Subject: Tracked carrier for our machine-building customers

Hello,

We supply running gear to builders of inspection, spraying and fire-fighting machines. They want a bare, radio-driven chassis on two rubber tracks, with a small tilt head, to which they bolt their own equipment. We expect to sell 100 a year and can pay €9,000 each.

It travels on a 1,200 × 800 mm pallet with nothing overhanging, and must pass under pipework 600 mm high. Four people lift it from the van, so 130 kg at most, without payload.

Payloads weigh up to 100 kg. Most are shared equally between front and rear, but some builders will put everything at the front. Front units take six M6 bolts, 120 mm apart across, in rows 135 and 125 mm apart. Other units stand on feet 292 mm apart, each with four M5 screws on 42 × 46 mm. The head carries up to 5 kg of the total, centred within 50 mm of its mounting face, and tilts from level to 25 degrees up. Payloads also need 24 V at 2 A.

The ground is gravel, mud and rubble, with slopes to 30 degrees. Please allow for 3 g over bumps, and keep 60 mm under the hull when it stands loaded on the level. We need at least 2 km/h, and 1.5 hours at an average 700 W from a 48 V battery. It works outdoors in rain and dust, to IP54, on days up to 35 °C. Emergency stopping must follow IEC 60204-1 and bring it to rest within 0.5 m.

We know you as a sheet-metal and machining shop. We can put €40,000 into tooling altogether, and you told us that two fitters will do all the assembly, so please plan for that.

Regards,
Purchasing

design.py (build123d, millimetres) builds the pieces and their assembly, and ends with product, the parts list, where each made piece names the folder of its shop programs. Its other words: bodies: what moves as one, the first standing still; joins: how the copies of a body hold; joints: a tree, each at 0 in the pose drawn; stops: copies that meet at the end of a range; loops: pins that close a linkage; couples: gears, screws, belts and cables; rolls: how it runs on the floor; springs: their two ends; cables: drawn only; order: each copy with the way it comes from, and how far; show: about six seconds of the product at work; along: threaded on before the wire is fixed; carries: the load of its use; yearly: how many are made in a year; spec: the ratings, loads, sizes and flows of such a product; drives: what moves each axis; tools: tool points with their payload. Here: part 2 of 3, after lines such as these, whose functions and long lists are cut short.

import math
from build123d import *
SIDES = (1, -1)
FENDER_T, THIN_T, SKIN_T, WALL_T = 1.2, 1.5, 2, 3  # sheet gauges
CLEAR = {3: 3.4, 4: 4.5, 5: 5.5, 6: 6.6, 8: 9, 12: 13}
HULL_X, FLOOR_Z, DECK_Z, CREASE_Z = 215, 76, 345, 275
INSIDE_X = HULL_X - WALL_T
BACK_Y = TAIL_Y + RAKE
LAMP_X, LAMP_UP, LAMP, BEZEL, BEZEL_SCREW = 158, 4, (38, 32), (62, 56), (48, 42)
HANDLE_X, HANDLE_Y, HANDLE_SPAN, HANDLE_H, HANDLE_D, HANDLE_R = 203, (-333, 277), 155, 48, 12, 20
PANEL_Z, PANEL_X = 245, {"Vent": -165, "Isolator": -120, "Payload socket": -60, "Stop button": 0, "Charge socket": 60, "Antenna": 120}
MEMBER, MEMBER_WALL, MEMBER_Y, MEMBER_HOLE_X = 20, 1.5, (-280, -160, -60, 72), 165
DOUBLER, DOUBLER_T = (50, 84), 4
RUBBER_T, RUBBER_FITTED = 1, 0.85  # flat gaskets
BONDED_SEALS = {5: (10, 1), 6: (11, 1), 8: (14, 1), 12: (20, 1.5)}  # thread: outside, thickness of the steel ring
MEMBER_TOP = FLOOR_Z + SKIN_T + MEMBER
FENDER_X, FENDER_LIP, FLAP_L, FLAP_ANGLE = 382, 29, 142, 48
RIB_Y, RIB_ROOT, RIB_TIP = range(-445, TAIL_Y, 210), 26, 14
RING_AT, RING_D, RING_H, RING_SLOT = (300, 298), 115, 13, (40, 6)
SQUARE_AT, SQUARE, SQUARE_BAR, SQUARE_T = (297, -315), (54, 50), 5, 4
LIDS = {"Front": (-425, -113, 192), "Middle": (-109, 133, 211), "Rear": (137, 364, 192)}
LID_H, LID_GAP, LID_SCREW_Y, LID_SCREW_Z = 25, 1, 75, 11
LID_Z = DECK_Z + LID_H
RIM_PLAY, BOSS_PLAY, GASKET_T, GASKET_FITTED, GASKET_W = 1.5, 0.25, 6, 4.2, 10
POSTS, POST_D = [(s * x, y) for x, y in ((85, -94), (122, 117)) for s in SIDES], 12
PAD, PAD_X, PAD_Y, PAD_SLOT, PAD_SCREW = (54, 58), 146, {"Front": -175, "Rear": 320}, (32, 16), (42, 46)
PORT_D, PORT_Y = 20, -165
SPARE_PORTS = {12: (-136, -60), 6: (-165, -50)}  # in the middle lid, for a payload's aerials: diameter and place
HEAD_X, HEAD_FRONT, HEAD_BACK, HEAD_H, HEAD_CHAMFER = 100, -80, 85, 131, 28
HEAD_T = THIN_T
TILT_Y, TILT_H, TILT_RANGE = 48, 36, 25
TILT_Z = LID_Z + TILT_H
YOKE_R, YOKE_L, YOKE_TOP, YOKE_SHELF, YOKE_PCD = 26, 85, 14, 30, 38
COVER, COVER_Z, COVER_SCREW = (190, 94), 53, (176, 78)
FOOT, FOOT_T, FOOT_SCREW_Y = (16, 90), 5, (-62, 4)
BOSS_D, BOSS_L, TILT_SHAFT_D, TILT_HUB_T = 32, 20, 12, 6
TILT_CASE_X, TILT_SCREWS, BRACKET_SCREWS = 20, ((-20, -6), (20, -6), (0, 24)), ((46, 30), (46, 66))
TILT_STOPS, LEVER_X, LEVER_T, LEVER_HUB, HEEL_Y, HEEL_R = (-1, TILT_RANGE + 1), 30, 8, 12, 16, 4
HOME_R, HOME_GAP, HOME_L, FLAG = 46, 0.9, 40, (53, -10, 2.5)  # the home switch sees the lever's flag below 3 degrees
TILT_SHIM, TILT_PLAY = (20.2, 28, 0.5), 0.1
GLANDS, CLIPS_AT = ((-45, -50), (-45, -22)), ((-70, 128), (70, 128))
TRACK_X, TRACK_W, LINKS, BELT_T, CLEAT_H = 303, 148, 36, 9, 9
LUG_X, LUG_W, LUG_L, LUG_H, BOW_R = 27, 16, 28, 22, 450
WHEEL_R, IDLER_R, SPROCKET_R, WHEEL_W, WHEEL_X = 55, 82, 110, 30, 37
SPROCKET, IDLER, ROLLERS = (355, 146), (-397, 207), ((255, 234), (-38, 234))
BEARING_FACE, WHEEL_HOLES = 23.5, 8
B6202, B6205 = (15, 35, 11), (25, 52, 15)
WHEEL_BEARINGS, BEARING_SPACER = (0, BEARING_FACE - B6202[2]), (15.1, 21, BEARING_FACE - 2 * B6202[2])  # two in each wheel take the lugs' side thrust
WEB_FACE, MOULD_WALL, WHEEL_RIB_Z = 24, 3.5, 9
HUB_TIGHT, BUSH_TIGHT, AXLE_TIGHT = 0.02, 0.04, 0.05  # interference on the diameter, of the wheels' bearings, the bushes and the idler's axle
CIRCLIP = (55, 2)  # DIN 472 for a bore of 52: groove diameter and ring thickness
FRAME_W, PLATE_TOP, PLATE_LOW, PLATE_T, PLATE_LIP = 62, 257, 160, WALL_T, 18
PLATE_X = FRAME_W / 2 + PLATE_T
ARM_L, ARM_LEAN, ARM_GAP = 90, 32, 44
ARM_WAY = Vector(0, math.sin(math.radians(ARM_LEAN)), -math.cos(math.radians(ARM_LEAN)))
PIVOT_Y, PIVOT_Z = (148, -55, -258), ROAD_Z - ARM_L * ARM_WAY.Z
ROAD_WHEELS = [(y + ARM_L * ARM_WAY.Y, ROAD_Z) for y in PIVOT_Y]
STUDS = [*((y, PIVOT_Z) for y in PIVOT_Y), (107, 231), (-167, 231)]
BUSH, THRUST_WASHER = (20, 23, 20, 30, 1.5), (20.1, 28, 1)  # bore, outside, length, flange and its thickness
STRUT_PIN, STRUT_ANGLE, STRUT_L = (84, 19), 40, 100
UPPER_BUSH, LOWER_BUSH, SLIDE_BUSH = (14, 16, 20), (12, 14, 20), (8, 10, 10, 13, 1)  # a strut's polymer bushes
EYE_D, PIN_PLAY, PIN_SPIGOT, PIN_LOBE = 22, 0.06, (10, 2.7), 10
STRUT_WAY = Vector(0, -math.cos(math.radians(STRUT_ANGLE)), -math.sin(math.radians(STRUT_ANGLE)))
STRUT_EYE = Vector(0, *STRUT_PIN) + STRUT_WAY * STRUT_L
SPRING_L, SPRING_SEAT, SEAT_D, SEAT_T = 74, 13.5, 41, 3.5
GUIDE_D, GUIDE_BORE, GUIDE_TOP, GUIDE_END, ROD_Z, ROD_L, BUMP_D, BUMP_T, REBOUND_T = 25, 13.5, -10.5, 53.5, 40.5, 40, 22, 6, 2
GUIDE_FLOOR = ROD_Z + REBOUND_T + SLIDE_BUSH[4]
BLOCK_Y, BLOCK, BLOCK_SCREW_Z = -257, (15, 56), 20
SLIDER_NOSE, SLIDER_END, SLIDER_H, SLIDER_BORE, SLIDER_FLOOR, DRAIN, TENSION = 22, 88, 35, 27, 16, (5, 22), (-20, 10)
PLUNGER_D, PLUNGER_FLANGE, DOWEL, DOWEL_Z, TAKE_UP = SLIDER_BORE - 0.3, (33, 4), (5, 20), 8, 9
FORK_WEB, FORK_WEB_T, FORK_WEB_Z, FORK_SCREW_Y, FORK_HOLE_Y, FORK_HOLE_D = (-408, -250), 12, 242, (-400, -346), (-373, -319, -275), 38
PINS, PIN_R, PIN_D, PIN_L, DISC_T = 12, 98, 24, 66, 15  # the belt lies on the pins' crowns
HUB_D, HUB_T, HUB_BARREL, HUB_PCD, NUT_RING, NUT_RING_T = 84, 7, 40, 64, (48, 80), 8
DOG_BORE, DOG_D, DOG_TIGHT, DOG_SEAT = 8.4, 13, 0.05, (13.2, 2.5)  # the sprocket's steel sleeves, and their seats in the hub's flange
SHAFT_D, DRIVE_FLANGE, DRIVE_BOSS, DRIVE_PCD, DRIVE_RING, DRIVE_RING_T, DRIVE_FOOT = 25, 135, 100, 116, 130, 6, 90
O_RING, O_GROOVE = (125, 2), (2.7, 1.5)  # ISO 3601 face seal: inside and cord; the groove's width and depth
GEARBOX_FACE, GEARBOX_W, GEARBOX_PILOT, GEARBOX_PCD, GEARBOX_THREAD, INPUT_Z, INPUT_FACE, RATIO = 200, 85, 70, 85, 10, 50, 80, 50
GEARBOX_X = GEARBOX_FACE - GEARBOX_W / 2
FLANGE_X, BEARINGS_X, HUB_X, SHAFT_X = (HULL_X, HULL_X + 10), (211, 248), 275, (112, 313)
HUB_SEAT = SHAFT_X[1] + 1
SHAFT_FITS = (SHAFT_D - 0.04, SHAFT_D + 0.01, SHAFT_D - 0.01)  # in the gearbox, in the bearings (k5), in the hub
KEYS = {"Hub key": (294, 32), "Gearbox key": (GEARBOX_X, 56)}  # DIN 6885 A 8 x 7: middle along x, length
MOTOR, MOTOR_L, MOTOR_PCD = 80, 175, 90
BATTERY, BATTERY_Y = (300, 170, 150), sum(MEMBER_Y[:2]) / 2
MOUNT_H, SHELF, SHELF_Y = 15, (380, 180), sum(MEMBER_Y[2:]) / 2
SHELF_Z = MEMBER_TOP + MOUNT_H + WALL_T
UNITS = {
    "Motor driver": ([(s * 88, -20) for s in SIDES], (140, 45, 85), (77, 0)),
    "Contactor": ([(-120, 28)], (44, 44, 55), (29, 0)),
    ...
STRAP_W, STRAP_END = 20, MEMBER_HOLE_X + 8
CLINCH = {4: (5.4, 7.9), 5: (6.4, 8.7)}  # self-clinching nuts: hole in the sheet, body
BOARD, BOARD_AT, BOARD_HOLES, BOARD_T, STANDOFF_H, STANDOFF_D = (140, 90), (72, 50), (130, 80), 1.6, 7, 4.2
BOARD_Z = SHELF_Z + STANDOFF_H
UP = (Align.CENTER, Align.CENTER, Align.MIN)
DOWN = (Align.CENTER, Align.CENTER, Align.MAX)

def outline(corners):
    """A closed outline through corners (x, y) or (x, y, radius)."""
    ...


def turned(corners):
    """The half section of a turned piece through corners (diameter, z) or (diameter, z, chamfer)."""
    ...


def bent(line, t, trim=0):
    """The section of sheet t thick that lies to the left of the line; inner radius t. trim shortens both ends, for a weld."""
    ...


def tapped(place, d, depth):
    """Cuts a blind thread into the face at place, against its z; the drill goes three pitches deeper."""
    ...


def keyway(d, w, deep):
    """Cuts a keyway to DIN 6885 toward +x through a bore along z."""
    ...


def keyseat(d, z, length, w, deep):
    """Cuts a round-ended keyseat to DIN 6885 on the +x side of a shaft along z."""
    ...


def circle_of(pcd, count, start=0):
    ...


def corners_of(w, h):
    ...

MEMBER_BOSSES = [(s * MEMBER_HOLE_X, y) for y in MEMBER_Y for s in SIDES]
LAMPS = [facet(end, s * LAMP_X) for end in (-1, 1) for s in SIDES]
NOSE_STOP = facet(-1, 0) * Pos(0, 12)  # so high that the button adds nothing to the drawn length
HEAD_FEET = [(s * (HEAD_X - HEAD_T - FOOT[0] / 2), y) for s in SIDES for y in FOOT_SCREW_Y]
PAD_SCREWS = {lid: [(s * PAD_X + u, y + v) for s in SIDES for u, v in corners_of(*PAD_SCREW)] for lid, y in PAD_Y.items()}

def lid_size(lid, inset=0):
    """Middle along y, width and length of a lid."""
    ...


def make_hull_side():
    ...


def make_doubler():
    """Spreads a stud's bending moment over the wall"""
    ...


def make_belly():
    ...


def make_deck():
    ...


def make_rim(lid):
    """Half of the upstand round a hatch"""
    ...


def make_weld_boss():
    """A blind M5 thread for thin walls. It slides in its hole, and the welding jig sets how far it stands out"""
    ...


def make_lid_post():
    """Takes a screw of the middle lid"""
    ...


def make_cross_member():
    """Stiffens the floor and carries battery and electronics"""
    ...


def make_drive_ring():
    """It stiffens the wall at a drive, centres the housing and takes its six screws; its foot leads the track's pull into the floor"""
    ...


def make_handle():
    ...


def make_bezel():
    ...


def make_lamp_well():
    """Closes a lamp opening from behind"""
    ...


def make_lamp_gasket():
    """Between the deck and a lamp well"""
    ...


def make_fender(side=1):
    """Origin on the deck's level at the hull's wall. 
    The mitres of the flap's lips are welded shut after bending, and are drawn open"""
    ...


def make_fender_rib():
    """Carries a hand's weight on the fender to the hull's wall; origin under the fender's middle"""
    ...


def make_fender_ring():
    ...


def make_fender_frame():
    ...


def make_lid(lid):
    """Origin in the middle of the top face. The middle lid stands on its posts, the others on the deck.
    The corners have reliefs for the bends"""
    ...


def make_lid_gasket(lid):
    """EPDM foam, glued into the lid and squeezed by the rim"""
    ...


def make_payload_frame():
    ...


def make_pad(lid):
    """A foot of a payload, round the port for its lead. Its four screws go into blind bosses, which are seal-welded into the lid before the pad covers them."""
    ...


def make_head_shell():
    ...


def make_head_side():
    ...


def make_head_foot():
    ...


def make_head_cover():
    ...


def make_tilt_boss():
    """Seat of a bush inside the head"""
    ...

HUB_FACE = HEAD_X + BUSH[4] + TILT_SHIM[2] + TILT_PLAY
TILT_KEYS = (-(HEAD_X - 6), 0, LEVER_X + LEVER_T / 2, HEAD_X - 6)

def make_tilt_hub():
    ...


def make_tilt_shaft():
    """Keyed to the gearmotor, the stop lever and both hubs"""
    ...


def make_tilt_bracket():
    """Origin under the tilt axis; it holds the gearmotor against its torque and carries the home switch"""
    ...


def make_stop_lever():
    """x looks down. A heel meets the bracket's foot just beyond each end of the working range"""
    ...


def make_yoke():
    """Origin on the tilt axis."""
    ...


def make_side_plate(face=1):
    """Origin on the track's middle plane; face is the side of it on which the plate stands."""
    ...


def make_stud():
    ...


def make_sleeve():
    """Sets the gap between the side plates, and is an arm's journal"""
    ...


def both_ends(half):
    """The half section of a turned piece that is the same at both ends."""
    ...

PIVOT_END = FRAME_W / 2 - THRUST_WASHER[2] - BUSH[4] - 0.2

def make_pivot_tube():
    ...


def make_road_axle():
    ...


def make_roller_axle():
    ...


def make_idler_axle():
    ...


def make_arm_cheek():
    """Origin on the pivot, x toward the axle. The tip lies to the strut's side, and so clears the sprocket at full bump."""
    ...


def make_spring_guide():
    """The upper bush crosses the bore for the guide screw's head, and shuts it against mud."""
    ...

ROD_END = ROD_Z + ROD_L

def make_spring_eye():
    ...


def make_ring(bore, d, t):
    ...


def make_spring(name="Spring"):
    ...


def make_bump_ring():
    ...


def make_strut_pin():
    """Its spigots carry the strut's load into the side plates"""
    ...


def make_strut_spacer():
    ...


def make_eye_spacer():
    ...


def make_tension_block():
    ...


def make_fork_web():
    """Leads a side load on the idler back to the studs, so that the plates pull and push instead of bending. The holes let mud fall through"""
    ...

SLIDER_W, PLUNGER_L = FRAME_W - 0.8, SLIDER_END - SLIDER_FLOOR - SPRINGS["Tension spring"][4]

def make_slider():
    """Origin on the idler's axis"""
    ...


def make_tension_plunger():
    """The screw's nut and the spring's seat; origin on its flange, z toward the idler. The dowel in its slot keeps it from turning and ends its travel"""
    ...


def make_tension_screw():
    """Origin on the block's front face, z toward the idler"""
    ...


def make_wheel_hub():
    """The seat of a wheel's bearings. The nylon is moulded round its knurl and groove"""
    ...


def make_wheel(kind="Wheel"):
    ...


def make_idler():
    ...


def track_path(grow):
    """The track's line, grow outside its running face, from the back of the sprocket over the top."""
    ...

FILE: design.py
def make_track():
    """In its own frame x and y are the robot's y and z. It is drawn 0.6% over its nominal 2,160 mm, which the tensioner's travel covers,
    and keeps this shape when the arms and the idler move"""
    half, face = TRACK_W / 2, BELT_T / 2
    with BuildPart() as link:  # x along the track, y inward from the cords
        extrude(outline([(-9, 2 - face), (-8.5, -face), (-6, 1 - face - CLEAT_H), (6, 1 - face - CLEAT_H), (8.5, -face), (9, 2 - face)]), amount=half, both=True)
        extrude(Plane.YZ * outline([(0, -half), (-face - 2, -half), (-face - CLEAT_H, 18 - half), (-face - CLEAT_H, half - 18), (-face - 2, half), (0, half)]),
                amount=20, both=True, mode=Mode.INTERSECT)
        extrude(outline([(-16, 3 - face), (-13, -face - CLEAT_H), (13, -face - CLEAT_H), (16, 3 - face)]), amount=15, both=True)
        for s in SIDES:
            with BuildSketch(Plane.XZ.offset(1 - face), Plane.XZ.offset(-face - LUG_H)) as ends:
                with Locations((0, s * LUG_X)):
                    Rectangle(LUG_L, LUG_W)
            foot, tip = ends.sketch.faces().sort_by(Axis.Y)
            loft([foot, Plane(tip.center(), x_dir=(1, 0, 0), z_dir=(0, -1, 0)) * Face.make_rect(7, 8)], ruled=True)
    with BuildPart() as rib:
        with Locations((0, -face)):
            Box(12, 2.4, TRACK_W - 2)
    cords, places = track_path(face), []
    length = sum(e.length for e in cords)
    for k in range(2 * LINKS):
        s = length * k / (2 * LINKS)
        for e in cords:
            if s <= e.length:
                places.append(Plane(e @ (s / e.length), x_dir=e % (s / e.length), z_dir=(0, 0, 1)).location)
                break
            s -= e.length
    with BuildPart() as track:
        with BuildSketch():
            make_face(track_path(BELT_T))
            make_face(track_path(0), mode=Mode.SUBTRACT)
        extrude(amount=half, both=True)
        add([at * solid for k, at in enumerate(places) for solid in (rib if k % 2 else link).part.solids()])
    return track.part


# ---------------------------------------------------------------- drives; z is the distance from the robot's middle

HUB_FLANGE = TRACK_X + DISC_T / 2
SEAL_X = HUB_X - 1


def make_sprocket(cored=False):
    """A lobed skin with cross pins that carry the belt and drive its lugs."""
    wall, root, under = MOULD_WALL, PIN_R - 9, DISC_T / 2 - MOULD_WALL
    pins, bolts = circle_of(2 * PIN_R, PINS, 180 / PINS), circle_of(HUB_PCD, 6)
    draft = lambda z: 2 * abs(z - under) * math.tan(math.radians(0.7))

    def upstand(inner, outer, z):
        return turned([(inner, under), (inner + draft(z), z), (outer - draft(z), z), (outer, under)])

    with BuildPart() as pin:
        revolve(turned([(PIN_D - 2 * wall, under), (PIN_D - 2 * wall + draft(-PIN_L / 2), -PIN_L / 2), (PIN_D - draft(-PIN_L / 2), -PIN_L / 2, 1), (PIN_D, under),
                        (PIN_D - draft(PIN_L / 2), PIN_L / 2, 1), (PIN_D - 2 * wall + draft(PIN_L / 2), PIN_L / 2), (PIN_D - 2 * wall, DISC_T / 2), (0, DISC_T / 2), (0, under)]))
    with BuildPart() as boss:
        revolve(upstand(DOG_D - 2, DOG_D + 6, -DISC_T / 2))
    with BuildPart() as rib:
        with BuildSketch(Plane.XY.offset(under)):
            with Locations((HUB_D / 2 - 2, 0)):
                Rectangle(PIN_R - (PIN_D + HUB_D) / 2 + 4, 2.6, align=(Align.MIN, Align.CENTER))
        extrude(amount=wall - DISC_T, taper=0.7)
    with BuildPart() as sprocket:
        with BuildSketch(Plane.XY.offset(under)) as skin:
            Circle(root)
            with Locations(*pins):
                Circle(PIN_D / 2 - 0.5)
            fillet([v for v in skin.vertices() if abs(math.hypot(v.X, v.Y) - root) < 0.01 and abs(v.Y) > 0.01], 8)
        extrude(amount=wall, taper=1)
        for inner, outer in ((HUB_BARREL - 1, HUB_BARREL + 6), (HUB_D - 6.5, HUB_D - 0.5), (2 * root - 6, 2 * root - 0.4)):
            revolve(upstand(inner, outer, -DISC_T / 2))
        add([Pos(x, y) * pin.part for x, y in pins] + [Pos(x, y) * boss.part for x, y in bolts] + [Rot(0, 0, 360 * (k + 0.5) / PINS) * rib.part for k in range(PINS)])
        for d, places in ((HUB_BARREL, [(0, 0)]), (DOG_D - 1, bolts)):
            hole = turned([(0, -DISC_T / 2), (d + draft(-DISC_T / 2), -DISC_T / 2), (d, under), (d + draft(DISC_T / 2), DISC_T / 2), (0, DISC_T / 2)])
            for x, y in places:
                revolve(Pos(x, y) * hole, Axis((x, y, 0), (0, 0, 1)), mode=Mode.SUBTRACT)
        if not cored:
            with Locations(*bolts):
                Hole(DOG_D / 2)
    return sprocket.part


def make_sprocket_sleeve():
    """Six take the screws' clamp from the nut ring to the hub, steel on steel, and stand in the hub as dogs. They drive the nylon with 4 MPa at peak torque"""
    d, length = DOG_D + DOG_TIGHT, DISC_T + DOG_SEAT[1]
    with BuildPart() as sleeve:
        revolve(turned([(DOG_BORE, 0, 0.2), (d, 0, 0.3), (d, length, 0.3), (DOG_BORE, length, 0.2)]))
    return sleeve.part


def make_nut_ring():
    """Takes the sprocket's six screws and bears on their sleeves"""
    with BuildPart() as ring:
        with BuildSketch():
            Circle(NUT_RING[1] / 2)
            Circle(NUT_RING[0] / 2, mode=Mode.SUBTRACT)
            with Locations(*circle_of(HUB_PCD, 6)):
                Circle(4, mode=Mode.SUBTRACT)  # M8
        extrude(amount=-NUT_RING_T)
    return ring.part


def make_sprocket_hub():
    end, d = HUB_FLANGE + HUB_T, HUB_BARREL - 0.2
    with BuildPart() as hub:
        revolve(turned([(SHAFT_D + 0.02, HUB_X, 0.5), (d, HUB_X, 1), (d, HUB_FLANGE), (HUB_D, HUB_FLANGE, 0.5), (HUB_D, end, 1.5), (33, end, 0.5), (33, HUB_SEAT), (SHAFT_D + 0.02, HUB_SEAT)]))
        with Locations((0, 0, HUB_X)):
            keyway(SHAFT_D, 8, 3.3)
        with Locations(Location((0, 0, HUB_FLANGE), (180, 0, 0))), Locations(*circle_of(HUB_PCD, 6)):
            Cylinder(DOG_SEAT[0] / 2, DOG_SEAT[1], align=DOWN, mode=Mode.SUBTRACT)
            Hole(CLEAR[8] / 2, HUB_T)
    return hub.part


def make_drive_shaft():
    (a, b), c, d = SHAFT_X, BEARINGS_X[0] + B6205[2], BEARINGS_X[1]
    (slim, seat, nose), e = SHAFT_FITS, d + B6205[2]
    with BuildPart() as shaft:
        revolve(turned([(0, a + 3.5), (4, a), (slim, a, 1), (slim, BEARINGS_X[0] - 2), (seat, BEARINGS_X[0] - 1), (seat, c), (31, c, 0.5), (31, d, 0.5),
                        (seat, d), (seat, e), (nose, e + 1), (nose, b, 1), (0, b)]))
        for z, length in KEYS.values():
            keyseat(SHAFT_D, z, length, 8, 4)
        tapped(Pos(0, 0, b), 8, 16)
    return shaft.part


def make_drive_housing():
    """Its flange lies on the wall, metal on metal, with an O-ring outside the screws; its boss is centred in the drive ring."""
    (groove, t), pilot = CIRCLIP, DRIVE_BOSS - 0.06
    clip, bore = BEARINGS_X[1] + B6205[2], B6205[1]
    with BuildPart() as housing:
        revolve(turned([(GEARBOX_PILOT + 0.04, GEARBOX_FACE, 0.5), (pilot, GEARBOX_FACE, 1), (pilot, FLANGE_X[0]), (DRIVE_FLANGE, FLANGE_X[0], 0.5), (DRIVE_FLANGE, FLANGE_X[1], 1),
                        (66, FLANGE_X[1]), (66, SEAL_X, 1), (bore, SEAL_X, 1), (bore, clip + t + 0.15), (groove, clip + t + 0.15), (groove, clip), (bore, clip),
                        (bore, BEARINGS_X[0] - 0.2), (46, BEARINGS_X[0] - 0.2), (46, GEARBOX_FACE + 4), (GEARBOX_PILOT + 0.04, GEARBOX_FACE + 4)]))
        with BuildSketch(Plane.XY.offset(FLANGE_X[0])):
            Circle(O_RING[0] / 2 + O_GROOVE[0])
            Circle(O_RING[0] / 2, mode=Mode.SUBTRACT)
        extrude(amount=O_GROOVE[1], mode=Mode.SUBTRACT)
        with Locations((0, 0, FLANGE_X[1])):
            with Locations(*circle_of(DRIVE_PCD, 6)):
                Hole(CLEAR[6] / 2, FLANGE_X[1] - FLANGE_X[0])
            with Locations(*circle_of(GEARBOX_PCD, 4, 45)):
                Hole(CLEAR[8] / 2, FLANGE_X[1] - GEARBOX_FACE)
    return housing.part


def make_seal_sleeve():
    a = BEARINGS_X[1] + B6205[2]
    with BuildPart() as sleeve:
        revolve(turned([(SHAFT_D + 0.04, a, 0.3), (32, a, 0.8), (32, HUB_X, 0.5), (SHAFT_D + 0.04, HUB_X, 0.3)]))
    return sleeve.part


# ---------------------------------------------------------------- battery and electronics

TRAY_T = SKIN_T
BATTERY_Z = MEMBER_TOP + TRAY_T


def make_battery_tray():
    half = BATTERY[1] / 2 + 2 * TRAY_T + 0.5
    with BuildPart() as tray:
        extrude(Plane.YZ * bent([(-half, 22), (-half, 0), (half, 0), (half, 22)], TRAY_T), amount=STRAP_END, both=True)
        with Locations(*[(s * MEMBER_HOLE_X, y - BATTERY_Y, TRAY_T) for s in SIDES for y in MEMBER_Y[:2]]):
            Hole(3, TRAY_T)
    return tray.part


def make_battery_strap():
    t = WALL_T
    x, top = BATTERY[0] / 2 + 1 + t, BATTERY[2] + GASKET_FITTED + t
    with BuildPart() as strap:
        extrude(Plane.XZ * bent([(STRAP_END, t), (x, t), (x, top), (-x, top), (-x, t), (-STRAP_END, t)], t), amount=STRAP_W / 2, both=True)
        with Locations(*[(s * MEMBER_HOLE_X, 0, t) for s in SIDES]):
            Hole(3, t)
    return strap.part


def make_strap_pad():
    """Foam that presses the battery onto its tray."""
    with BuildPart() as pad:
        with BuildSketch():
            RectangleRounded(BATTERY[0] - 8, STRAP_W - 2, 3)
        extrude(amount=-GASKET_T)
    return pad.part


UNIT_SCREWS = [(x + s * ear[0], y + s * ear[1]) for places, _, ear in UNITS.values() for x, y in places for s in SIDES]
BOARD_SCREWS = [(BOARD_AT[0] + u, BOARD_AT[1] + v) for u, v in corners_of(*BOARD_HOLES)]
STRAP_SCREWS, MOUNTS = MEMBER_BOSSES[:4], MEMBER_BOSSES[4:]


def make_electronics_plate():
    with BuildPart() as plate:
        with BuildSketch():
            with Locations((0, SHELF_Y)):
                RectangleRounded(*SHELF, 8)
            for places, d in ((MOUNTS, 6), (UNIT_SCREWS, CLINCH[4][0]), (BOARD_SCREWS, STANDOFF_D)):
                with Locations(*places):
                    Circle(d / 2, mode=Mode.SUBTRACT)
        extrude(amount=-WALL_T)
    return plate.part


def make_controller_board():
    with BuildPart() as board:
        with BuildSketch():
            RectangleRounded(*BOARD, 3)
            with Locations(*corners_of(*BOARD_HOLES)):
                Circle(1.6, mode=Mode.SUBTRACT)
        extrude(amount=BOARD_T)
    return board.part


# ---------------------------------------------------------------- bought parts

def hexagon(across, z, h, mode=Mode.ADD):
    extrude(Pos(0, 0, z) * outline(circle_of(across / math.cos(math.pi / 6), 6)), amount=h, dir=(0, 0, 1), mode=mode)


def make_screw(kind, d, length):
    """ISO 4762 cap, ISO 7380 button, plain or flanged, ISO 4017 hexagon or a pan head tapping screw."""
    head, h, key = {"cap": {3: (5.5, 3, 2.5), 4: (7, 4, 3), 5: (8.5, 5, 4), 6: (10, 6, 5), 8: (13, 8, 6)},
                    "button": {4: (7.6, 2.2, 2.5), 5: (9.5, 2.75, 3), 6: (10.5, 3.3, 4), 8: (14, 4.4, 5)},
                    "flanged": {6: (10.5, 3.3, 4)}, "hex": {12: (18, 7.5, 0)}, "pan": {3.5: (6.6, 2.9, 2)}}[kind][d]
    with BuildPart() as screw:
        Cylinder(d / 2, length, align=DOWN)
        if kind == "hex":
            hexagon(head, 0, h)
        else:
            revolve(Plane.XZ * outline([(0, 0), (head / 2, 0), (head / 2, h, 0.1 * d if kind == "cap" else 0.85 * h), (0, h)]))
            if kind == "flanged":
                Cylinder(6.8, 1.2, align=UP)
            hexagon(key, h / 2, h, Mode.SUBTRACT)
    return screw.part


def make_set_screw():
    with BuildPart() as screw:
        revolve(turned([(0, -6), (4, -6, 0.7), (4, 0), (0, 0)]))
        hexagon(2, -2.5, 2.5, Mode.SUBTRACT)
    return screw.part


def make_dowel():
    with BuildPart() as dowel:
        revolve(turned([(0, 0), (DOWEL[0], 0, 0.5), (DOWEL[0], DOWEL[1], 0.5), (0, DOWEL[1])]))
    return dowel.part


def make_o_ring():
    with BuildPart() as ring:
        Torus(sum(O_RING) / 2, O_RING[1] / 2)
    return ring.part


def make_home_switch():
    """z = 0 is its sensing face."""
    with BuildPart() as switch:
        Cylinder(4, HOME_L, align=DOWN)  # M8 x 1
    return switch.part


def make_nut(d, across, h, collar=0):
    with BuildPart() as nut:
        hexagon(across, 0, h)
        if collar:
            Cylinder(0.46 * across, h + collar, align=UP)
        Hole(d / 2)
    return nut.part


def make_bearing_ring(bearing, outer):
    bore, d, w = bearing
    race = bore + 0.32 * (d - bore)
    with BuildPart() as ring:
        if outer:
            revolve(turned([(race + 0.2, 0.3), (d - 6, 0.3), (d - 6, 0), (d, 0), (d, w), (d - 6, w), (d - 6, w - 0.3), (race + 0.2, w - 0.3)]))
        else:
            revolve(turned([(bore, 0), (race, 0), (race, w), (bore, w)]))
    return ring.part


def make_circlip():
    (groove, t), bore = CIRCLIP, B6205[1]
    with BuildPart() as clip:
        with BuildSketch():
            Circle(groove / 2)
            Circle(bore / 2 - 2.5, mode=Mode.SUBTRACT)
            with Locations((bore / 2, 0)):
                Rectangle(12, 9, mode=Mode.SUBTRACT)
        extrude(amount=t)
    return clip.part


CLIP_X, CLIP_DROP = ARM_GAP / 2 + PLATE_T + 0.6, 8


def make_eye_pin():
    head, d = -ARM_GAP / 2 - PLATE_T, LOWER_BUSH[0] - PIN_PLAY
    with BuildPart() as pin:
        revolve(turned([(0, head - 3), (18, head - 3, 0.8), (18, head), (d, head), (d, CLIP_X), (9, CLIP_X), (9, CLIP_X + 1.15), (d, CLIP_X + 1.15),  # DIN 6799 groove
                        (d, head + 54, 0.6), (0, head + 54)]))
    return pin.part


def make_e_clip():
    with BuildPart() as clip:
        with BuildSketch():
            Circle(18.5 / 2)
            Circle(4.5, mode=Mode.SUBTRACT)
            with Locations((5, 0)):
                Rectangle(10, 7.6, mode=Mode.SUBTRACT)
        extrude(amount=1.1)
    return clip.part


def make_clinch_nut(d):
    with BuildPart() as nut:
        Cylinder(CLINCH[d][1] / 2, 2, align=UP)
        Cylinder(CLINCH[d][0] / 2, 0.9, align=DOWN)
        Hole(d / 2)
    return nut.part


def make_bonded_seal(d):
    """A steel ring that takes the screw's clamp, with a rubber lip inside it; both are one solid here"""
    return make_ring(d + 0.1, *BONDED_SEALS[d])


def make_cable_clip():
    with BuildPart() as clip:
        Box(44, 26, 2, align=DOWN)
        Box(36, 14, 14, align=DOWN)
        with Locations((0, 0, -CLIP_DROP)):
            Box(30, 14, 8, mode=Mode.SUBTRACT)
    return clip.part

def make_bush(size=BUSH):
    bore, d, length, flange_d, t = size
    with BuildPart() as bush:
        revolve(turned([(bore, t - length, 0.3), (d + BUSH_TIGHT, t - length, 0.5), (d + BUSH_TIGHT, 0), (flange_d, 0), (flange_d, t), (bore, t, 0.5)]))
    return bush.part


def make_plain_bush(size):
    bore, d, length = size
    with BuildPart() as bush:
        revolve(both_ends([(bore, length / 2, 0.2), (d + BUSH_TIGHT, length / 2, 0.4)]))
    return bush.part


def make_key(w, h, length):
    """It stands on x = 0 and lies along z."""
    with BuildPart() as key:
        with BuildSketch(Plane.YZ):
            SlotOverall(length, w, rotation=90)
        extrude(amount=h)
    return key.part


def make_shoulder_screw():
    with BuildPart() as screw:
        revolve(turned([(0, ROD_Z - 5.5), (13, ROD_Z - 5.5, 0.5), (13, ROD_Z), (7.96, ROD_Z), (7.96, ROD_END), (6, ROD_END), (6, ROD_END + 11, 0.5), (0, ROD_END + 11)]))
        hexagon(4, ROD_Z - 5.5, 3, Mode.SUBTRACT)
    return screw.part


def make_grommet(d=PORT_D, slot=False):
    """Blind grommet for a lid's port; z = 0 is the lid's top."""
    with BuildPart() as grommet:
        for z, h, more in ((0, 1, 3.5), (-THIN_T, THIN_T, 0), (-THIN_T - 1.5, 1.5, 2)):
            with BuildSketch(Plane.XY.offset(z)):
                RectangleRounded(*[v - 4 + more for v in PAD_SLOT], 2) if slot else Circle((d + more) / 2)
            extrude(amount=h)
    return grommet.part


def make_gearbox():
    """KM 050, with the faces of an NMRV 050; origin on the output axis, which lies along x, with the motor toward -y."""
    with BuildPart() as case:
        extrude(Plane.YZ * outline([(-60, -60, 10), (60, -60, 10), (60, 84, 10), (-60, 84, 10)]), amount=GEARBOX_W / 2 - 5, both=True)
        Cylinder(50, GEARBOX_W, rotation=(0, 90, 0))
        Cylinder(GEARBOX_PILOT / 2, GEARBOX_W + 5, rotation=(0, 90, 0))
        inlet = Plane.XZ * Pos(0, INPUT_Z)
        with Locations(inlet):
            Cylinder(33, INPUT_FACE, align=UP)
        with BuildSketch(Plane(inlet).offset(INPUT_FACE)):
            RectangleRounded(MOTOR, MOTOR, 5)
            with Locations(*circle_of(MOTOR_PCD, 4, 45)):
                Circle(3, mode=Mode.SUBTRACT)  # M6
        extrude(amount=-14)
        Cylinder(36, 28, rotation=(0, 90, 0), mode=Mode.SUBTRACT)
        Cylinder(20.03, 100, rotation=(0, 90, 0), mode=Mode.SUBTRACT)
        with Locations(inlet), Locations((0, 0, INPUT_FACE)):
            Hole(15.03, INPUT_FACE + 50.1)
            with Locations((0, 0, -INPUT_FACE - 35)):
                Cylinder(18, 30.2, mode=Mode.SUBTRACT)
            Hole(GEARBOX_PILOT / 2 + 0.02, 4)
        for s in SIDES:
            with Locations(Location((s * GEARBOX_W / 2, 0, 0), (0, 90 * s, 0))), Locations(*circle_of(GEARBOX_PCD, 4, 45)):
                Cylinder(4, GEARBOX_THREAD, align=DOWN, mode=Mode.SUBTRACT)  # M8
    return case.part


def make_gearbox_output():
    with BuildPart() as output:
        Cylinder(20, GEARBOX_W + 7)
        Cylinder(34.5, 27.8)
        Hole(SHAFT_D / 2)
        keyway(SHAFT_D, 8, 3.3)
    return output.part


# The gearbox's input, the motor and its rotor have their origin on the motor's face, z toward the motor.

def make_gearbox_input():
    with BuildPart() as shaft:
        with Locations((0, 0, -INPUT_FACE - 35)):
            Cylinder(17.5, 30)
        with Locations((0, 0, -4)):
            Cylinder(15, INPUT_FACE + 46, align=DOWN)
            Cylinder(9.5, 34, align=DOWN, mode=Mode.SUBTRACT)
            Box(12.3, 6, 34, align=(Align.MIN, Align.CENTER, Align.MAX), mode=Mode.SUBTRACT)
    return shaft.part


MOTOR_PLUGS = {"power": 110, "brake": 135, "encoder": 160}


def make_motor():
    with BuildPart() as motor:
        with BuildSketch():
            RectangleRounded(MOTOR, MOTOR, 5)
            with Locations(*circle_of(MOTOR_PCD, 4, 45)):
                Circle(CLEAR[6] / 2, mode=Mode.SUBTRACT)
        extrude(amount=8)
        with BuildSketch(Plane.XY.offset(8)):
            Rectangle(MOTOR, MOTOR)
            with Locations(*corners_of(MOTOR, MOTOR)):
                RectangleRounded(30, 30, 6, mode=Mode.SUBTRACT)
        extrude(amount=MOTOR_L - 8)
        Cylinder(GEARBOX_PILOT / 2, 3, align=DOWN)
        with Locations(*[(0, MOTOR / 2 + 4, z) for z in MOTOR_PLUGS.values()]):
            Cylinder(8, 8, rotation=(90, 0, 0))
        revolve(turned([(0, -3), (19.06, -3), (19.06, 20), (43, 20), (43, 100), (19.06, 100), (19.06, 150), (0, 150)]), mode=Mode.SUBTRACT)
    return motor.part


def make_motor_rotor():
    with BuildPart() as rotor:
        revolve(turned([(0, -35), (19, -35, 0.5), (19, 20.1), (42, 20.1), (42, 99.9), (19, 99.9), (19, 148), (0, 148)]))
        with Locations((9, 0, -20)):
            Box(6, 6, 25)
    return rotor.part


def make_tilt_motor():
    """Worm gearmotor; origin on the output axis, which lies along x."""
    with BuildPart() as case:
        extrude(Plane.YZ * outline([(-29, -26, 5), (29, -26, 5), (29, 36, 5), (-29, 36, 5)]), amount=TILT_CASE_X, both=True)
        with Locations(Plane.XZ.offset(29) * Pos(0, 17)):
            Cylinder(19, 62, align=UP)
            Cylinder(15, 76, align=UP)
        Cylinder(10.03, 50, rotation=(0, 90, 0), mode=Mode.SUBTRACT)
        Cylinder(15, 16, rotation=(0, 90, 0), mode=Mode.SUBTRACT)
        with Locations(Plane.YZ.offset(TILT_CASE_X)), Locations(*TILT_SCREWS):
            Cylinder(2.5, 10, align=DOWN, mode=Mode.SUBTRACT)  # M5
    return case.part


def make_tilt_output():
    with BuildPart() as output:
        Cylinder(10, 2 * TILT_CASE_X)
        Cylinder(14.5, 15.8)
        Hole(TILT_SHAFT_D / 2)
        keyway(TILT_SHAFT_D, 4, 1.8)
    return output.part


BATTERY_POSTS, POST_H = {"plus": -40, "minus": 40}, 14  # shrouded, keyed sockets, midway between the straps
GRIP_X, GRIP, GRIP_BAR = 110, (96, 40), 10


def make_battery():
    with BuildPart() as pack:
        Box(*BATTERY, align=UP)
        fillet(pack.edges().filter_by(Axis.Z), 6)
        with Locations(*[(x, 0, BATTERY[2]) for x in BATTERY_POSTS.values()]):
            Cylinder(11, POST_H, align=UP)
        with BuildSketch(*[Plane.YZ.offset(s * GRIP_X) for s in SIDES]):
            with Locations((0, BATTERY[2])):
                RectangleRounded(GRIP[0], 2 * GRIP[1], 16)
                RectangleRounded(GRIP[0] - 2 * GRIP_BAR, 2 * (GRIP[1] - GRIP_BAR), 6, mode=Mode.SUBTRACT)
        extrude(amount=8, both=True)
    return pack.part


# Terminals and sockets on top of each unit, from its middle
TERMINALS = {
    "Motor driver": {"plus": (-55, 0), "minus": (-35, 0), "signal": (-5, 0), "encoder": (25, 0), "motor": (52, 0)},
    "Contactor": {"in": (-11, -8), "out": (11, -8), "coil": (0, 13)},
    "Fuse holder": {"in": (-17, 0), "out": (17, 0)},
    "Fuse block": {"charge": (-16, -13), "pack": (16, -13), "sense in": (-16, 0), "sense": (16, 0), "branch in": (-16, 13), "branch": (16, 13)},
    "Charge diode": {"in": (0, -7), "out": (0, 7)},
    "Converter": {"plus": (-20, -20), "minus": (0, -20), "out": (20, 20)},
    "Negative post": {"stud": (0, 0)},
    "Receiver": {"signal": (-12, 6), "antenna": (12, -7)},
    "Precharge resistor": {"bus": (-14, 0), "relay": (14, 0)},
}
TERMINAL_H = 6


def make_unit(name):
    """A case with two fixing ears and its terminals on top."""
    _, size, ear = UNITS[name]
    with BuildPart() as unit:
        Box(*size, align=UP)
        fillet(unit.edges().filter_by(Axis.Z), 3)
        with BuildSketch():
            RectangleRounded(2 * ear[0] + 12, 2 * ear[1] + 12, 3)
            with Locations(ear, (-ear[0], -ear[1])):
                Circle(CLEAR[4] / 2, mode=Mode.SUBTRACT)
        extrude(amount=4)
        with Locations(*[(x, y, size[2]) for x, y in TERMINALS[name].values()]):
            Cylinder(5, TERMINAL_H, align=UP)
    return unit.part


def make_rubber_mount():
    with BuildPart() as mount:
        Cylinder(10, MOUNT_H, align=UP)
        Cylinder(2.5, 8, align=DOWN)  # M5
        with Locations((0, 0, MOUNT_H)):
            Hole(2.5, 7)  # M5
    return mount.part


# Panel parts: thread, length behind the panel's face, and the section of what stands in front
PANEL_PARTS = {
    "Stop button": (22, 48, [(30, 0), (30, 12), (22, 12), (22, 24), (40, 24), (40, 36, 4)]),
    "Isolator": (22, 45, [(44, 0), (44, 8, 2), (30, 8), (30, 18, 3)]),
    "Charge socket": (22, 26, [(32, 0), (32, 4), (26, 4), (26, 16, 2)]),
    "Payload socket": (22, 22, [(30, 0), (30, 4), (24, 4), (24, 14, 2)]),
    "Antenna": (12, 9, [(46, 0), (46, 26, 9)]),
    "Vent": (12, 9, [(17, 0), (17, 7, 1)]),
}


def make_panel_part(name):
    d, length, front = PANEL_PARTS[name]
    with BuildPart() as part:
        revolve(turned([(0, -length), (d, -length), (d, 0), *front, (0, front[-1][1])]))
        if name == "Isolator":
            with Locations((0, 0, 18)):
                Box(8, 40, 10)
    return part.part


def make_gland():
    with BuildPart() as gland:
        hexagon(15, 0, 3.5)
        revolve(turned([(0, -8), (12, -8), (12, 5.5), (16.7, 5.5), (16.7, 22, 2.3), (0, 22)]))
        Hole(3.25)
    return gland.part


# ---------------------------------------------------------------- places

def out(side, x, y, z):
    """At x from the robot's middle on that side, with z looking outward."""
    return Location((side * x, y, z), (0, 90 * side, 0))


def beside(side, face, dx, y, z):
    """At dx from the middle of that side's track, with z looking that way."""
    return Location((side * TRACK_X + face * dx, y, z), (0, 90 * face, 0))


def on_back(name, depth=0):
    return Location((PANEL_X[name], BACK_Y - depth, PANEL_Z), (-90, 0, 0))


def lift(z):
    return Pos(0, 0, z)


FLIP = Rot(180, 0, 0)
STATIONS = [(s, y) for s in SIDES for y in PIVOT_Y]
STRUTS = [Plane((s * TRACK_X, y + STRUT_PIN[0], PIVOT_Z + STRUT_PIN[1]), x_dir=(1, 0, 0), z_dir=STRUT_WAY).location for s, y in STATIONS]
FRONT_STATIONS = [k for k, (_, y) in enumerate(STATIONS) if y == PIVOT_Y[-1]]
STRUT_PINS = [(s, y + STRUT_PIN[0], PIVOT_Z + STRUT_PIN[1]) for s, y in STATIONS]
EYE_PINS = [(s, y + STRUT_EYE.Y, PIVOT_Z + STRUT_EYE.Z) for s, y in STATIONS]
ROAD_AXLES = [(s, *p) for s in SIDES for p in ROAD_WHEELS]
ROLLER_AXLES = [(s, *p) for s in SIDES for p in ROLLERS]
IDLER_AXLES = [(s, *IDLER) for s in SIDES]
AXLES = ROAD_AXLES + ROLLER_AXLES + IDLER_AXLES
WHEELS = [beside(s, f, WHEEL_X, y, z) for s, y, z in ROAD_AXLES + ROLLER_AXLES for f in SIDES]
IDLERS = [beside(s, f, WHEEL_X, y, z) for s, y, z in IDLER_AXLES for f in SIDES]
ALL_STUDS = [(s, y, z) for s in SIDES for y, z in STUDS]
DRIVES = [out(s, 0, *SPROCKET) for s in SIDES]
MOTORS = [Location((s * GEARBOX_X, SPROCKET[0] - INPUT_FACE, SPROCKET[1] + INPUT_Z), (90, 0, 0)) for s in SIDES]
TENSIONERS = [Location((s * TRACK_X, BLOCK_Y - BLOCK[0] / 2, IDLER[1]), (90, 0, 0)) for s in SIDES]
PLUNGERS = [Location((s * TRACK_X, IDLER[0] + SLIDER_END, IDLER[1]), (90, 0, 0)) for s in SIDES]
TILT = out(1, 0, TILT_Y, TILT_Z)
HOME = TILT * Pos(-HOME_R, 0)
TILT_HUBS = [out(s, HUB_FACE, TILT_Y, TILT_Z) * Rot(0, 0, 90 - 90 * s) for s in SIDES]
COVER_AT = Location((0, HEAD_BACK, LID_Z + COVER_Z), (-90, 0, 0))
BIG_PANEL_PARTS = [name for name, (d, _, _) in PANEL_PARTS.items() if d == 22]
LID_SCREWS = [out(s, LIDS[lid][2], lid_size(lid)[0] + k * LID_SCREW_Y, DECK_Z + LID_SCREW_Z) for lid in PAD_Y for s in SIDES for k in SIDES]
COVER_SCREWS = [COVER_AT * Pos(x, y) for x, y in corners_of(*COVER_SCREW)]
PAD_BOSSES = [Pos(x, y, LID_Z) for lid in PAD_Y for x, y in PAD_SCREWS[lid]]


def each(piece, places):
    return [at * piece for at in places]


def lid_at(lid, z):
    return Pos(0, lid_size(lid)[0], z)


def round_drive(z, pcd, count, start=0):
    return [at * Pos(x, y, z) for at in DRIVES for x, y in circle_of(pcd, count, start)]


def unit_places(name):
    return [Location((x, y, SHELF_Z), (0, 0, 180 * k)) for k, (x, y) in enumerate(UNITS[name][0])]


def on_seal(d, places):
    return [at * lift(BONDED_SEALS[d][1]) for at in places]


# Every screw that passes through the sealed hull has a bonded seal under its head; those of the pads and of the lids' flanks end in blind bosses.
POST_SEALS = [Pos(x, y, LID_Z) for x, y in POSTS]
HEAD_SEALS = [Pos(x, y, LID_Z - THIN_T) * FLIP for x, y in HEAD_FEET + list(BRACKET_SCREWS)]
STUD_SEALS = [out(s, INSIDE_X, y, z) * FLIP for s, y, z in ALL_STUDS]
HOUSING_SEALS, GEARBOX_SEALS = round_drive(FLANGE_X[1], DRIVE_PCD, 6), round_drive(FLANGE_X[1], GEARBOX_PCD, 4, 45)

if __name__ == "__main__":
    assembly = Compound(children=[
        make_belly(),  # Belly-1
        *each(make_hull_side(), [Pos(s * (HULL_X - WALL_T / 2), 0, 0) for s in SIDES]),  # Hull side
        make_deck(),  # Deck-1
        *each(make_doubler(), [out(s, HULL_X, y, z) for s, y, z in ALL_STUDS]),  # Doubler
        *each(make_cross_member(), [Pos(0, y, MEMBER_TOP - MEMBER / 2) for y in MEMBER_Y]),  # Cross member
        *each(make_drive_ring(), [at * lift(INSIDE_X - DRIVE_RING_T) * Rot(0, 0, 90 - 90 * s) for at, s in zip(DRIVES, SIDES)]),  # Drive ring
        *each(make_rim("Front"), [lid_at("Front", DECK_Z) * Rot(0, 0, a) for a in (0, 180)]),  # Front rim
        *each(make_rim("Middle"), [lid_at("Middle", DECK_Z) * Rot(0, 0, a) for a in (0, 180)]),  # Middle rim
        *each(make_rim("Rear"), [lid_at("Rear", DECK_Z) * Rot(0, 0, a) for a in (0, 180)]),  # Rear rim
        *each(make_weld_boss(), [at * lift(-THIN_T - BOSS_PLAY) for at in LID_SCREWS] + [Pos(x, y, MEMBER_TOP) for x, y in MEMBER_BOSSES] + PAD_BOSSES),  # Weld boss
        *each(make_lid_post(), [Pos(x, y, DECK_Z) for x, y in POSTS]),  # Lid post
        *each(make_handle(), [Pos(s * HANDLE_X, y, DECK_Z) for s in SIDES for y in HANDLE_Y]),  # Handle
        *each(make_bezel(), LAMPS),  # Bezel
        *each(make_lamp_well(), [at * lift(-SKIN_T - RUBBER_FITTED) for at in LAMPS]),  # Lamp well
        *each(make_lamp_gasket(), [at * lift(-SKIN_T - RUBBER_FITTED) for at in LAMPS]),  # Lamp gasket
        *each(make_screw("pan", 3.5, 13), [at * Pos(x, y, WALL_T) for at in LAMPS for x, y in corners_of(*BEZEL_SCREW)]),  # Bezel screw

        Pos(HULL_X, 0, DECK_Z) * make_fender(1),  # Left fender-1
        Pos(-HULL_X, 0, DECK_Z) * make_fender(-1),  # Right fender-1
        *each(make_fender_ring(), [Pos(s * RING_AT[0], RING_AT[1], DECK_Z) for s in SIDES]),  # Fender ring
        *each(make_fender_frame(), [Pos(s * SQUARE_AT[0], SQUARE_AT[1], DECK_Z) for s in SIDES]),  # Fender frame
        *each(make_fender_rib(), [Location((s * (HULL_X + FENDER_X) / 2, y, DECK_Z - FENDER_T), (0, 0, 90 - 90 * s)) for s in SIDES for y in RIB_Y]),  # Fender rib

        lid_at("Front", LID_Z) * make_lid("Front"),  # Front lid-1
        lid_at("Middle", LID_Z) * make_lid("Middle"),  # Middle lid-1
        lid_at("Rear", LID_Z) * make_lid("Rear"),  # Rear lid-1
        lid_at("Front", LID_Z - THIN_T) * make_lid_gasket("Front"),  # Front gasket-1
        lid_at("Middle", LID_Z - THIN_T) * make_lid_gasket("Middle"),  # Middle gasket-1
        lid_at("Rear", LID_Z - THIN_T) * make_lid_gasket("Rear"),  # Rear gasket-1
        lid_at("Front", LID_Z) * make_payload_frame(),  # Payload frame-1
        *each(make_pad("Front"), [Pos(s * PAD_X, PAD_Y["Front"], LID_Z) for s in SIDES]),  # Front pad
        *each(make_pad("Rear"), [Pos(s * PAD_X, PAD_Y["Rear"], LID_Z) for s in SIDES]),  # Rear pad
        *each(make_screw("button", 5, 10), [at * lift(WALL_T) for at in PAD_BOSSES]),  # Pad screw, nylon patch
        *each(make_grommet(), [Pos(0, PORT_Y, LID_Z), *[Pos(s * PAD_X, PAD_Y["Front"], LID_Z) for s in SIDES]]),  # Round grommet
        *each(make_grommet(slot=True), [Pos(s * PAD_X, PAD_Y["Rear"], LID_Z) for s in SIDES]),  # Oblong grommet
        Pos(*SPARE_PORTS[12], LID_Z) * make_grommet(12),  # Grommet 12-1
        Pos(*SPARE_PORTS[6], LID_Z) * make_grommet(6),  # Grommet 6-1
        *each(make_screw("cap", 5, 10), LID_SCREWS),  # Lid screw, thread lock
        *each(make_bonded_seal(5), POST_SEALS + HEAD_SEALS),  # Bonded seal 5
        *each(make_screw("button", 5, 10), on_seal(5, POST_SEALS)),  # Post screw, thread lock

        lift(LID_Z) * make_head_shell(),  # Head shell-1
        *each(make_head_side(), [Pos(s * (HEAD_X - HEAD_T / 2), 0, LID_Z) for s in SIDES]),  # Head side
        *each(make_head_foot(), [Pos(x, sum(FOOT_SCREW_Y) / 2, LID_Z) for x, _ in HEAD_FEET[::2]]),  # Head foot
        *each(make_tilt_boss(), [out(s, HEAD_X, TILT_Y, TILT_Z) for s in SIDES]),  # Tilt boss
        COVER_AT * make_head_cover(),  # Head cover-1
        *each(make_screw("button", 4, 8), [at * lift(HEAD_T) for at in COVER_SCREWS]),  # Cover screw, thread lock
        *each(make_clinch_nut(4), [at * lift(-HEAD_T) * FLIP for at in COVER_SCREWS] + [Pos(x, y, SHELF_Z - WALL_T) * FLIP for x, y in UNIT_SCREWS]),  # Clinch nut 4
        *each(make_clinch_nut(5), [Pos(x, y, LID_Z + WALL_T) for x, y in BRACKET_SCREWS]),  # Clinch nut 5
        *each(make_screw("cap", 5, 8), on_seal(5, HEAD_SEALS)),  # Head screw, thread lock
        Pos(0, TILT_Y, LID_Z) * make_tilt_bracket(),  # Tilt bracket-1
        Pos(0, TILT_Y, TILT_Z) * make_tilt_motor(),  # Tilt gearmotor-1
        TILT * make_tilt_output(),  # Tilt gearmotor output-1
        *each(make_screw("cap", 5, 10), [out(1, TILT_CASE_X + WALL_T, TILT_Y + y, TILT_Z + z) for y, z in TILT_SCREWS]),  # Gearmotor screw, thread lock
        TILT * make_tilt_shaft(),  # Tilt shaft-1
        *each(make_key(4, 4, 20), [TILT * Pos(TILT_SHAFT_D / 2 - 2.5, 0, z) for z in TILT_KEYS]),  # Tilt key
        TILT * lift(LEVER_X) * make_stop_lever(),  # Stop lever-1
        TILT * Location((0, LEVER_HUB, LEVER_X + LEVER_T / 2), (-90, 0, 0)) * make_set_screw(),  # Lever screw, thread lock-1
        HOME * lift(LEVER_X - HOME_GAP) * make_home_switch(),  # Home switch-1
        *each(make_nut(8, 13, 4), [HOME * lift(TILT_CASE_X + WALL_T), HOME * lift(TILT_CASE_X) * FLIP]),  # Switch nut
        *each(make_tilt_hub(), TILT_HUBS),  # Tilt hub
        *each(make_ring(*TILT_SHIM), [out(s, HEAD_X + BUSH[4], TILT_Y, TILT_Z) for s in SIDES]),  # Tilt shim
        Pos(0, TILT_Y, TILT_Z) * make_yoke(),  # Yoke-1
        *each(make_screw("button", 4, 8), [at * Pos(x, y, TILT_HUB_T + WALL_T) for at in TILT_HUBS for x, y in circle_of(YOKE_PCD, 4, 45)]),  # Yoke screw, thread lock
        *each(make_gland(), [Pos(x, y, LID_Z) for x, y in GLANDS]),  # Cable gland
        *each(make_nut(12, 15, 4), [Pos(x, y, LID_Z - THIN_T) * FLIP for x, y in GLANDS]),  # Gland nut

        *each(make_stud(), [out(s, HULL_X + DOUBLER_T, y, z) for s, y, z in ALL_STUDS]),  # Frame stud
        *each(make_bonded_seal(12), STUD_SEALS),  # Bonded seal 12
        *each(make_screw("hex", 12, 25), on_seal(12, STUD_SEALS)),  # Stud bolt, thread lock
        *each(make_side_plate(1), [Pos(s * TRACK_X, 0, 0) for s in SIDES]),  # Side plate A
        *each(make_side_plate(-1), [Pos(s * TRACK_X, 0, 0) for s in SIDES]),  # Side plate B
        *each(make_sleeve(), [beside(s, s, 0, y, z) for s, y, z in ALL_STUDS]),  # Sleeve
        *each(make_ring(*THRUST_WASHER), [beside(s, f, FRAME_W / 2 - THRUST_WASHER[2], y, PIVOT_Z) for s, y in STATIONS for f in SIDES]),  # Thrust washer
        *each(make_ring(15, 28, 2.5), [beside(s, s, PLATE_X, y, z) for s, y, z in ALL_STUDS]),  # Washer 14
        *each(make_nut(14, 21, 12.8, 4.2), [beside(s, s, PLATE_X + 2.5, y, z) for s, y, z in ALL_STUDS]),  # Stud nut

        *each(make_arm_cheek(), [Plane((s * TRACK_X + f * (ARM_GAP + PLATE_T) / 2, y, PIVOT_Z), x_dir=ARM_WAY, z_dir=(1, 0, 0)).location for s, y in STATIONS for f in SIDES]),  # Arm cheek
        *each(make_pivot_tube(), [beside(s, s, 0, y, PIVOT_Z) for s, y in STATIONS]),  # Pivot tube
        *each(make_road_axle(), [beside(s, s, 0, y, z) for s, y, z in ROAD_AXLES]),  # Road axle
        *each(make_bush(), [beside(s, f, PIVOT_END, y, PIVOT_Z) for s, y in STATIONS for f in SIDES] + [out(s, HEAD_X, TILT_Y, TILT_Z) for s in SIDES]),  # Bush
        *each(make_spring_guide(), STRUTS),  # Spring guide
        *each(make_plain_bush(UPPER_BUSH), [beside(s, s, 0, y, z) for s, y, z in STRUT_PINS]),  # Upper bush
        *each(make_plain_bush(LOWER_BUSH), [beside(s, s, 0, y, z) for s, y, z in EYE_PINS]),  # Lower bush
        *each(make_bush(SLIDE_BUSH), [at * lift(GUIDE_FLOOR) * FLIP for at in STRUTS]),  # Slide bush
        *each(make_ring(8, 13, REBOUND_T), [at * lift(ROD_Z) for at in STRUTS]),  # Rebound washer
        *each(make_shoulder_screw(), STRUTS),  # Guide screw, thread lock
        *each(make_spring_eye(), STRUTS),  # Spring eye
        *each(make_bump_ring(), [at * lift(ROD_END - BUMP_T) for at in STRUTS] + [STRUTS[k] * lift(ROD_END - 2 * BUMP_T) for k in FRONT_STATIONS]),  # Bump ring
        *each(make_spring("Rear spring"), [at * lift(SPRING_SEAT) for at in STRUTS[0::3]]),  # Rear spring
        *each(make_spring(), [at * lift(SPRING_SEAT) for at in STRUTS[1::3]]),  # Spring
        *each(make_spring("Front spring"), [at * lift(SPRING_SEAT) for at in STRUTS[2::3]]),  # Front spring
        *each(make_strut_pin(), [beside(s, s, 0, y, z) for s, y, z in STRUT_PINS]),  # Strut pin
        *each(make_strut_spacer(), [beside(s, f, 0, y, z) for s, y, z in STRUT_PINS for f in SIDES]),  # Strut spacer
        *each(make_eye_spacer(), [beside(s, f, 0, y, z) for s, y, z in EYE_PINS for f in SIDES]),  # Eye spacer
        *each(make_screw("flanged", 6, 12), [beside(s, f, PLATE_X, y, z) for s, y, z in STRUT_PINS for f in SIDES]),  # Pin screw, thread lock
        *each(make_eye_pin(), [beside(s, -s, 0, y, z) for s, y, z in EYE_PINS]),  # Eye pin
        *each(make_e_clip(), [beside(s, -s, CLIP_X, y, z) for s, y, z in EYE_PINS]),  # E-clip

        *each(make_roller_axle(), [beside(s, s, 0, y, z) for s, y, z in ROLLER_AXLES]),  # Roller axle
        *each(make_tension_block(), [Pos(s * TRACK_X, BLOCK_Y, IDLER[1]) for s in SIDES]),  # Tension block
        *each(make_screw("button", 6, 12), [beside(s, f, PLATE_X, BLOCK_Y, IDLER[1] + k * BLOCK_SCREW_Z) for s in SIDES for f in SIDES for k in SIDES]),  # Block screw, thread lock
        *each(make_fork_web(), [Pos(s * TRACK_X, 0, FORK_WEB_Z) for s in SIDES]),  # Fork web
        *each(make_screw("button", 6, 12), [beside(s, f, PLATE_X, y, FORK_WEB_Z) for s in SIDES for f in (-s, s) for y in FORK_SCREW_Y]),  # Web screw, thread lock
        *each(make_tension_screw(), TENSIONERS),  # Tension screw
        *each(make_ring(13, 24, 2.5), [at * lift(-BLOCK[0]) * FLIP for at in TENSIONERS]),  # Washer 12
        *each(make_nut(12, 18, 10.8, 3.6), [at * lift(-BLOCK[0] - 2.5) * FLIP for at in TENSIONERS]),  # Tension locknut
        *each(make_slider(), [Pos(s * TRACK_X, *IDLER) for s in SIDES]),  # Idler slider
        *each(make_tension_plunger(), PLUNGERS),  # Tension plunger
        *each(make_spring("Tension spring"), [at * lift(PLUNGER_L) for at in PLUNGERS]),  # Tension spring
        *each(make_dowel(), [at * Location((SLIDER_W / 2, 0, DOWEL_Z), (0, -90, 0)) for at in PLUNGERS]),  # Plunger dowel
        *each(make_idler_axle(), [beside(s, s, 0, y, z) for s, y, z in IDLER_AXLES]),  # Idler axle

        *each(make_wheel(), WHEELS),  # Wheel
        *each(make_idler(), IDLERS),  # Idler
        *each(make_wheel_hub(), WHEELS + IDLERS),  # Wheel hub

        *each(make_bearing_ring(B6202, False), [at * lift(z) for at in WHEELS + IDLERS for z in WHEEL_BEARINGS]),  # Wheel bearing inner
        *each(make_bearing_ring(B6202, True), [at * lift(z) for at in WHEELS + IDLERS for z in WHEEL_BEARINGS]),  # Wheel bearing outer
        *each(make_ring(*BEARING_SPACER), [at * lift(B6202[2]) for at in WHEELS + IDLERS]),  # Bearing spacer
        *each(make_ring(9, 28, 3), [at * lift(BEARING_FACE) for at in WHEELS + IDLERS]),  # Axle washer
        *each(make_screw("cap", 8, 16), [at * lift(BEARING_FACE + 3) for at in WHEELS + IDLERS]),  # Axle screw, thread lock
        *each(make_track(), [Plane.YZ.offset(s * TRACK_X).location for s in SIDES]),  # Track

        *each(make_drive_housing(), DRIVES),  # Drive housing
        *each(make_o_ring(), [at * lift(HULL_X + O_GROOVE[1] / 2) for at in DRIVES]),  # Housing O-ring
        *each(make_bonded_seal(6), HOUSING_SEALS),  # Bonded seal 6
        *each(make_screw("cap", 6, 20), on_seal(6, HOUSING_SEALS)),  # Housing screw, thread lock
        *each(make_drive_shaft(), DRIVES),  # Drive shaft
        *each(make_bearing_ring(B6205, False), [at * lift(x) for at in DRIVES for x in BEARINGS_X]),  # Drive bearing inner
        *each(make_bearing_ring(B6205, True), [at * lift(x) for at in DRIVES for x in BEARINGS_X]),  # Drive bearing outer
        *each(make_circlip(), [at * lift(BEARINGS_X[1] + B6205[2]) for at in DRIVES]),  # Drive circlip
        *each(make_seal_sleeve(), DRIVES),  # Seal sleeve
        *each(make_ring(31.8, B6205[1] + 0.2, 7), [at * lift(SEAL_X - 8) for at in DRIVES]),  # Shaft seal
        *each(make_key(8, 7, KEYS["Hub key"][1]), [at * Pos(SHAFT_D / 2 - 4, 0, KEYS["Hub key"][0]) for at in DRIVES]),  # Hub key
        *each(make_key(8, 7, KEYS["Gearbox key"][1]), [at * Pos(SHAFT_D / 2 - 4, 0, KEYS["Gearbox key"][0]) for at in DRIVES]),  # Gearbox key
        *each(make_sprocket_hub(), DRIVES),  # Sprocket hub
        *each(make_sprocket(), [at * lift(TRACK_X) for at in DRIVES]),  # Sprocket
        *each(make_sprocket_sleeve(), round_drive(TRACK_X - DISC_T / 2, HUB_PCD, 6)),  # Sprocket sleeve
        *each(make_nut_ring(), [at * lift(TRACK_X - DISC_T / 2) for at in DRIVES]),  # Nut ring
        *each(make_screw("button", 8, 30), round_drive(HUB_FLANGE + HUB_T, HUB_PCD, 6)),  # Sprocket screw, thread lock
        *each(make_ring(9, 32, 3), [at * lift(HUB_SEAT) for at in DRIVES]),  # Hub washer
        *each(make_screw("button", 8, 16), [at * lift(HUB_SEAT + 3) for at in DRIVES]),  # Hub screw, thread lock
        *each(make_gearbox(), [Pos(s * GEARBOX_X, *SPROCKET) for s in SIDES]),  # Gearbox
        *each(make_gearbox_output(), [at * lift(GEARBOX_X) for at in DRIVES]),  # Gearbox output
        *each(make_gearbox_input(), MOTORS),  # Gearbox input
        *each(make_bonded_seal(8), GEARBOX_SEALS),  # Bonded seal 8
        *each(make_screw("cap", 8, 35), on_seal(8, GEARBOX_SEALS)),  # Gearbox screw, thread lock
        *each(make_motor(), MOTORS),  # Motor
        *each(make_motor_rotor(), MOTORS),  # Motor rotor
        *each(make_screw("cap", 6, 20), [at * Pos(x, y, 8) for at in MOTORS for x, y in circle_of(MOTOR_PCD, 4, 45)]),  # Motor screw, thread lock

        Pos(0, BATTERY_Y, MEMBER_TOP) * make_battery_tray(),  # Battery tray-1
        Pos(0, BATTERY_Y, BATTERY_Z) * make_battery(),  # Battery-1
        *each(make_battery_strap(), [Pos(0, y, BATTERY_Z) for y in MEMBER_Y[:2]]),  # Battery strap
        *each(make_strap_pad(), [Pos(0, y, BATTERY_Z + BATTERY[2] + GASKET_FITTED) for y in MEMBER_Y[:2]]),  # Strap pad
        *each(make_screw("cap", 5, 12), [Pos(x, y, BATTERY_Z + WALL_T) for x, y in STRAP_SCREWS]),  # Strap screw, thread lock
        *each(make_rubber_mount(), [Pos(x, y, MEMBER_TOP) for x, y in MOUNTS]),  # Rubber mount
        lift(SHELF_Z) * make_electronics_plate(),  # Electronics plate-1
        *each(make_screw("button", 5, 8), [Pos(x, y, SHELF_Z) for x, y in MOUNTS]),  # Mount screw, thread lock
        *each(make_unit("Motor driver"), unit_places("Motor driver")),  # Motor driver
        *each(make_unit("Contactor"), unit_places("Contactor")),  # Contactor
        *each(make_unit("Fuse holder"), unit_places("Fuse holder")),  # Fuse holder
        *each(make_unit("Fuse block"), unit_places("Fuse block")),  # Fuse block
        *each(make_unit("Charge diode"), unit_places("Charge diode")),  # Charge diode
        *each(make_unit("Converter"), unit_places("Converter")),  # Converter
        *each(make_unit("Negative post"), unit_places("Negative post")),  # Negative post
        *each(make_unit("Receiver"), unit_places("Receiver")),  # Receiver
        *each(make_unit("Precharge resistor"), unit_places("Precharge resistor")),  # Precharge resistor
        *each(make_screw("button", 4, 10), [Pos(x, y, SHELF_Z + 4) for x, y in UNIT_SCREWS]),  # Unit screw, nylon patch
        *each(make_ring(3, STANDOFF_D, WALL_T + STANDOFF_H), [Pos(x, y, SHELF_Z - WALL_T) for x, y in BOARD_SCREWS]),  # Standoff
        Pos(*BOARD_AT, BOARD_Z) * make_controller_board(),  # Controller board-1
        *each(make_screw("cap", 3, 6), [Pos(x, y, BOARD_Z + BOARD_T) for x, y in BOARD_SCREWS]),  # Board screw, thread lock
        *each(make_panel_part("Stop button"), [on_back("Stop button"), NOSE_STOP]),  # Stop button
        on_back("Isolator") * make_panel_part("Isolator"),  # Isolator-1
        on_back("Charge socket") * make_panel_part("Charge socket"),  # Charge socket-1
        on_back("Payload socket") * make_panel_part("Payload socket"),  # Payload socket-1
        on_back("Antenna") * make_panel_part("Antenna"),  # Antenna-1
        on_back("Vent") * make_panel_part("Vent"),  # Vent-1
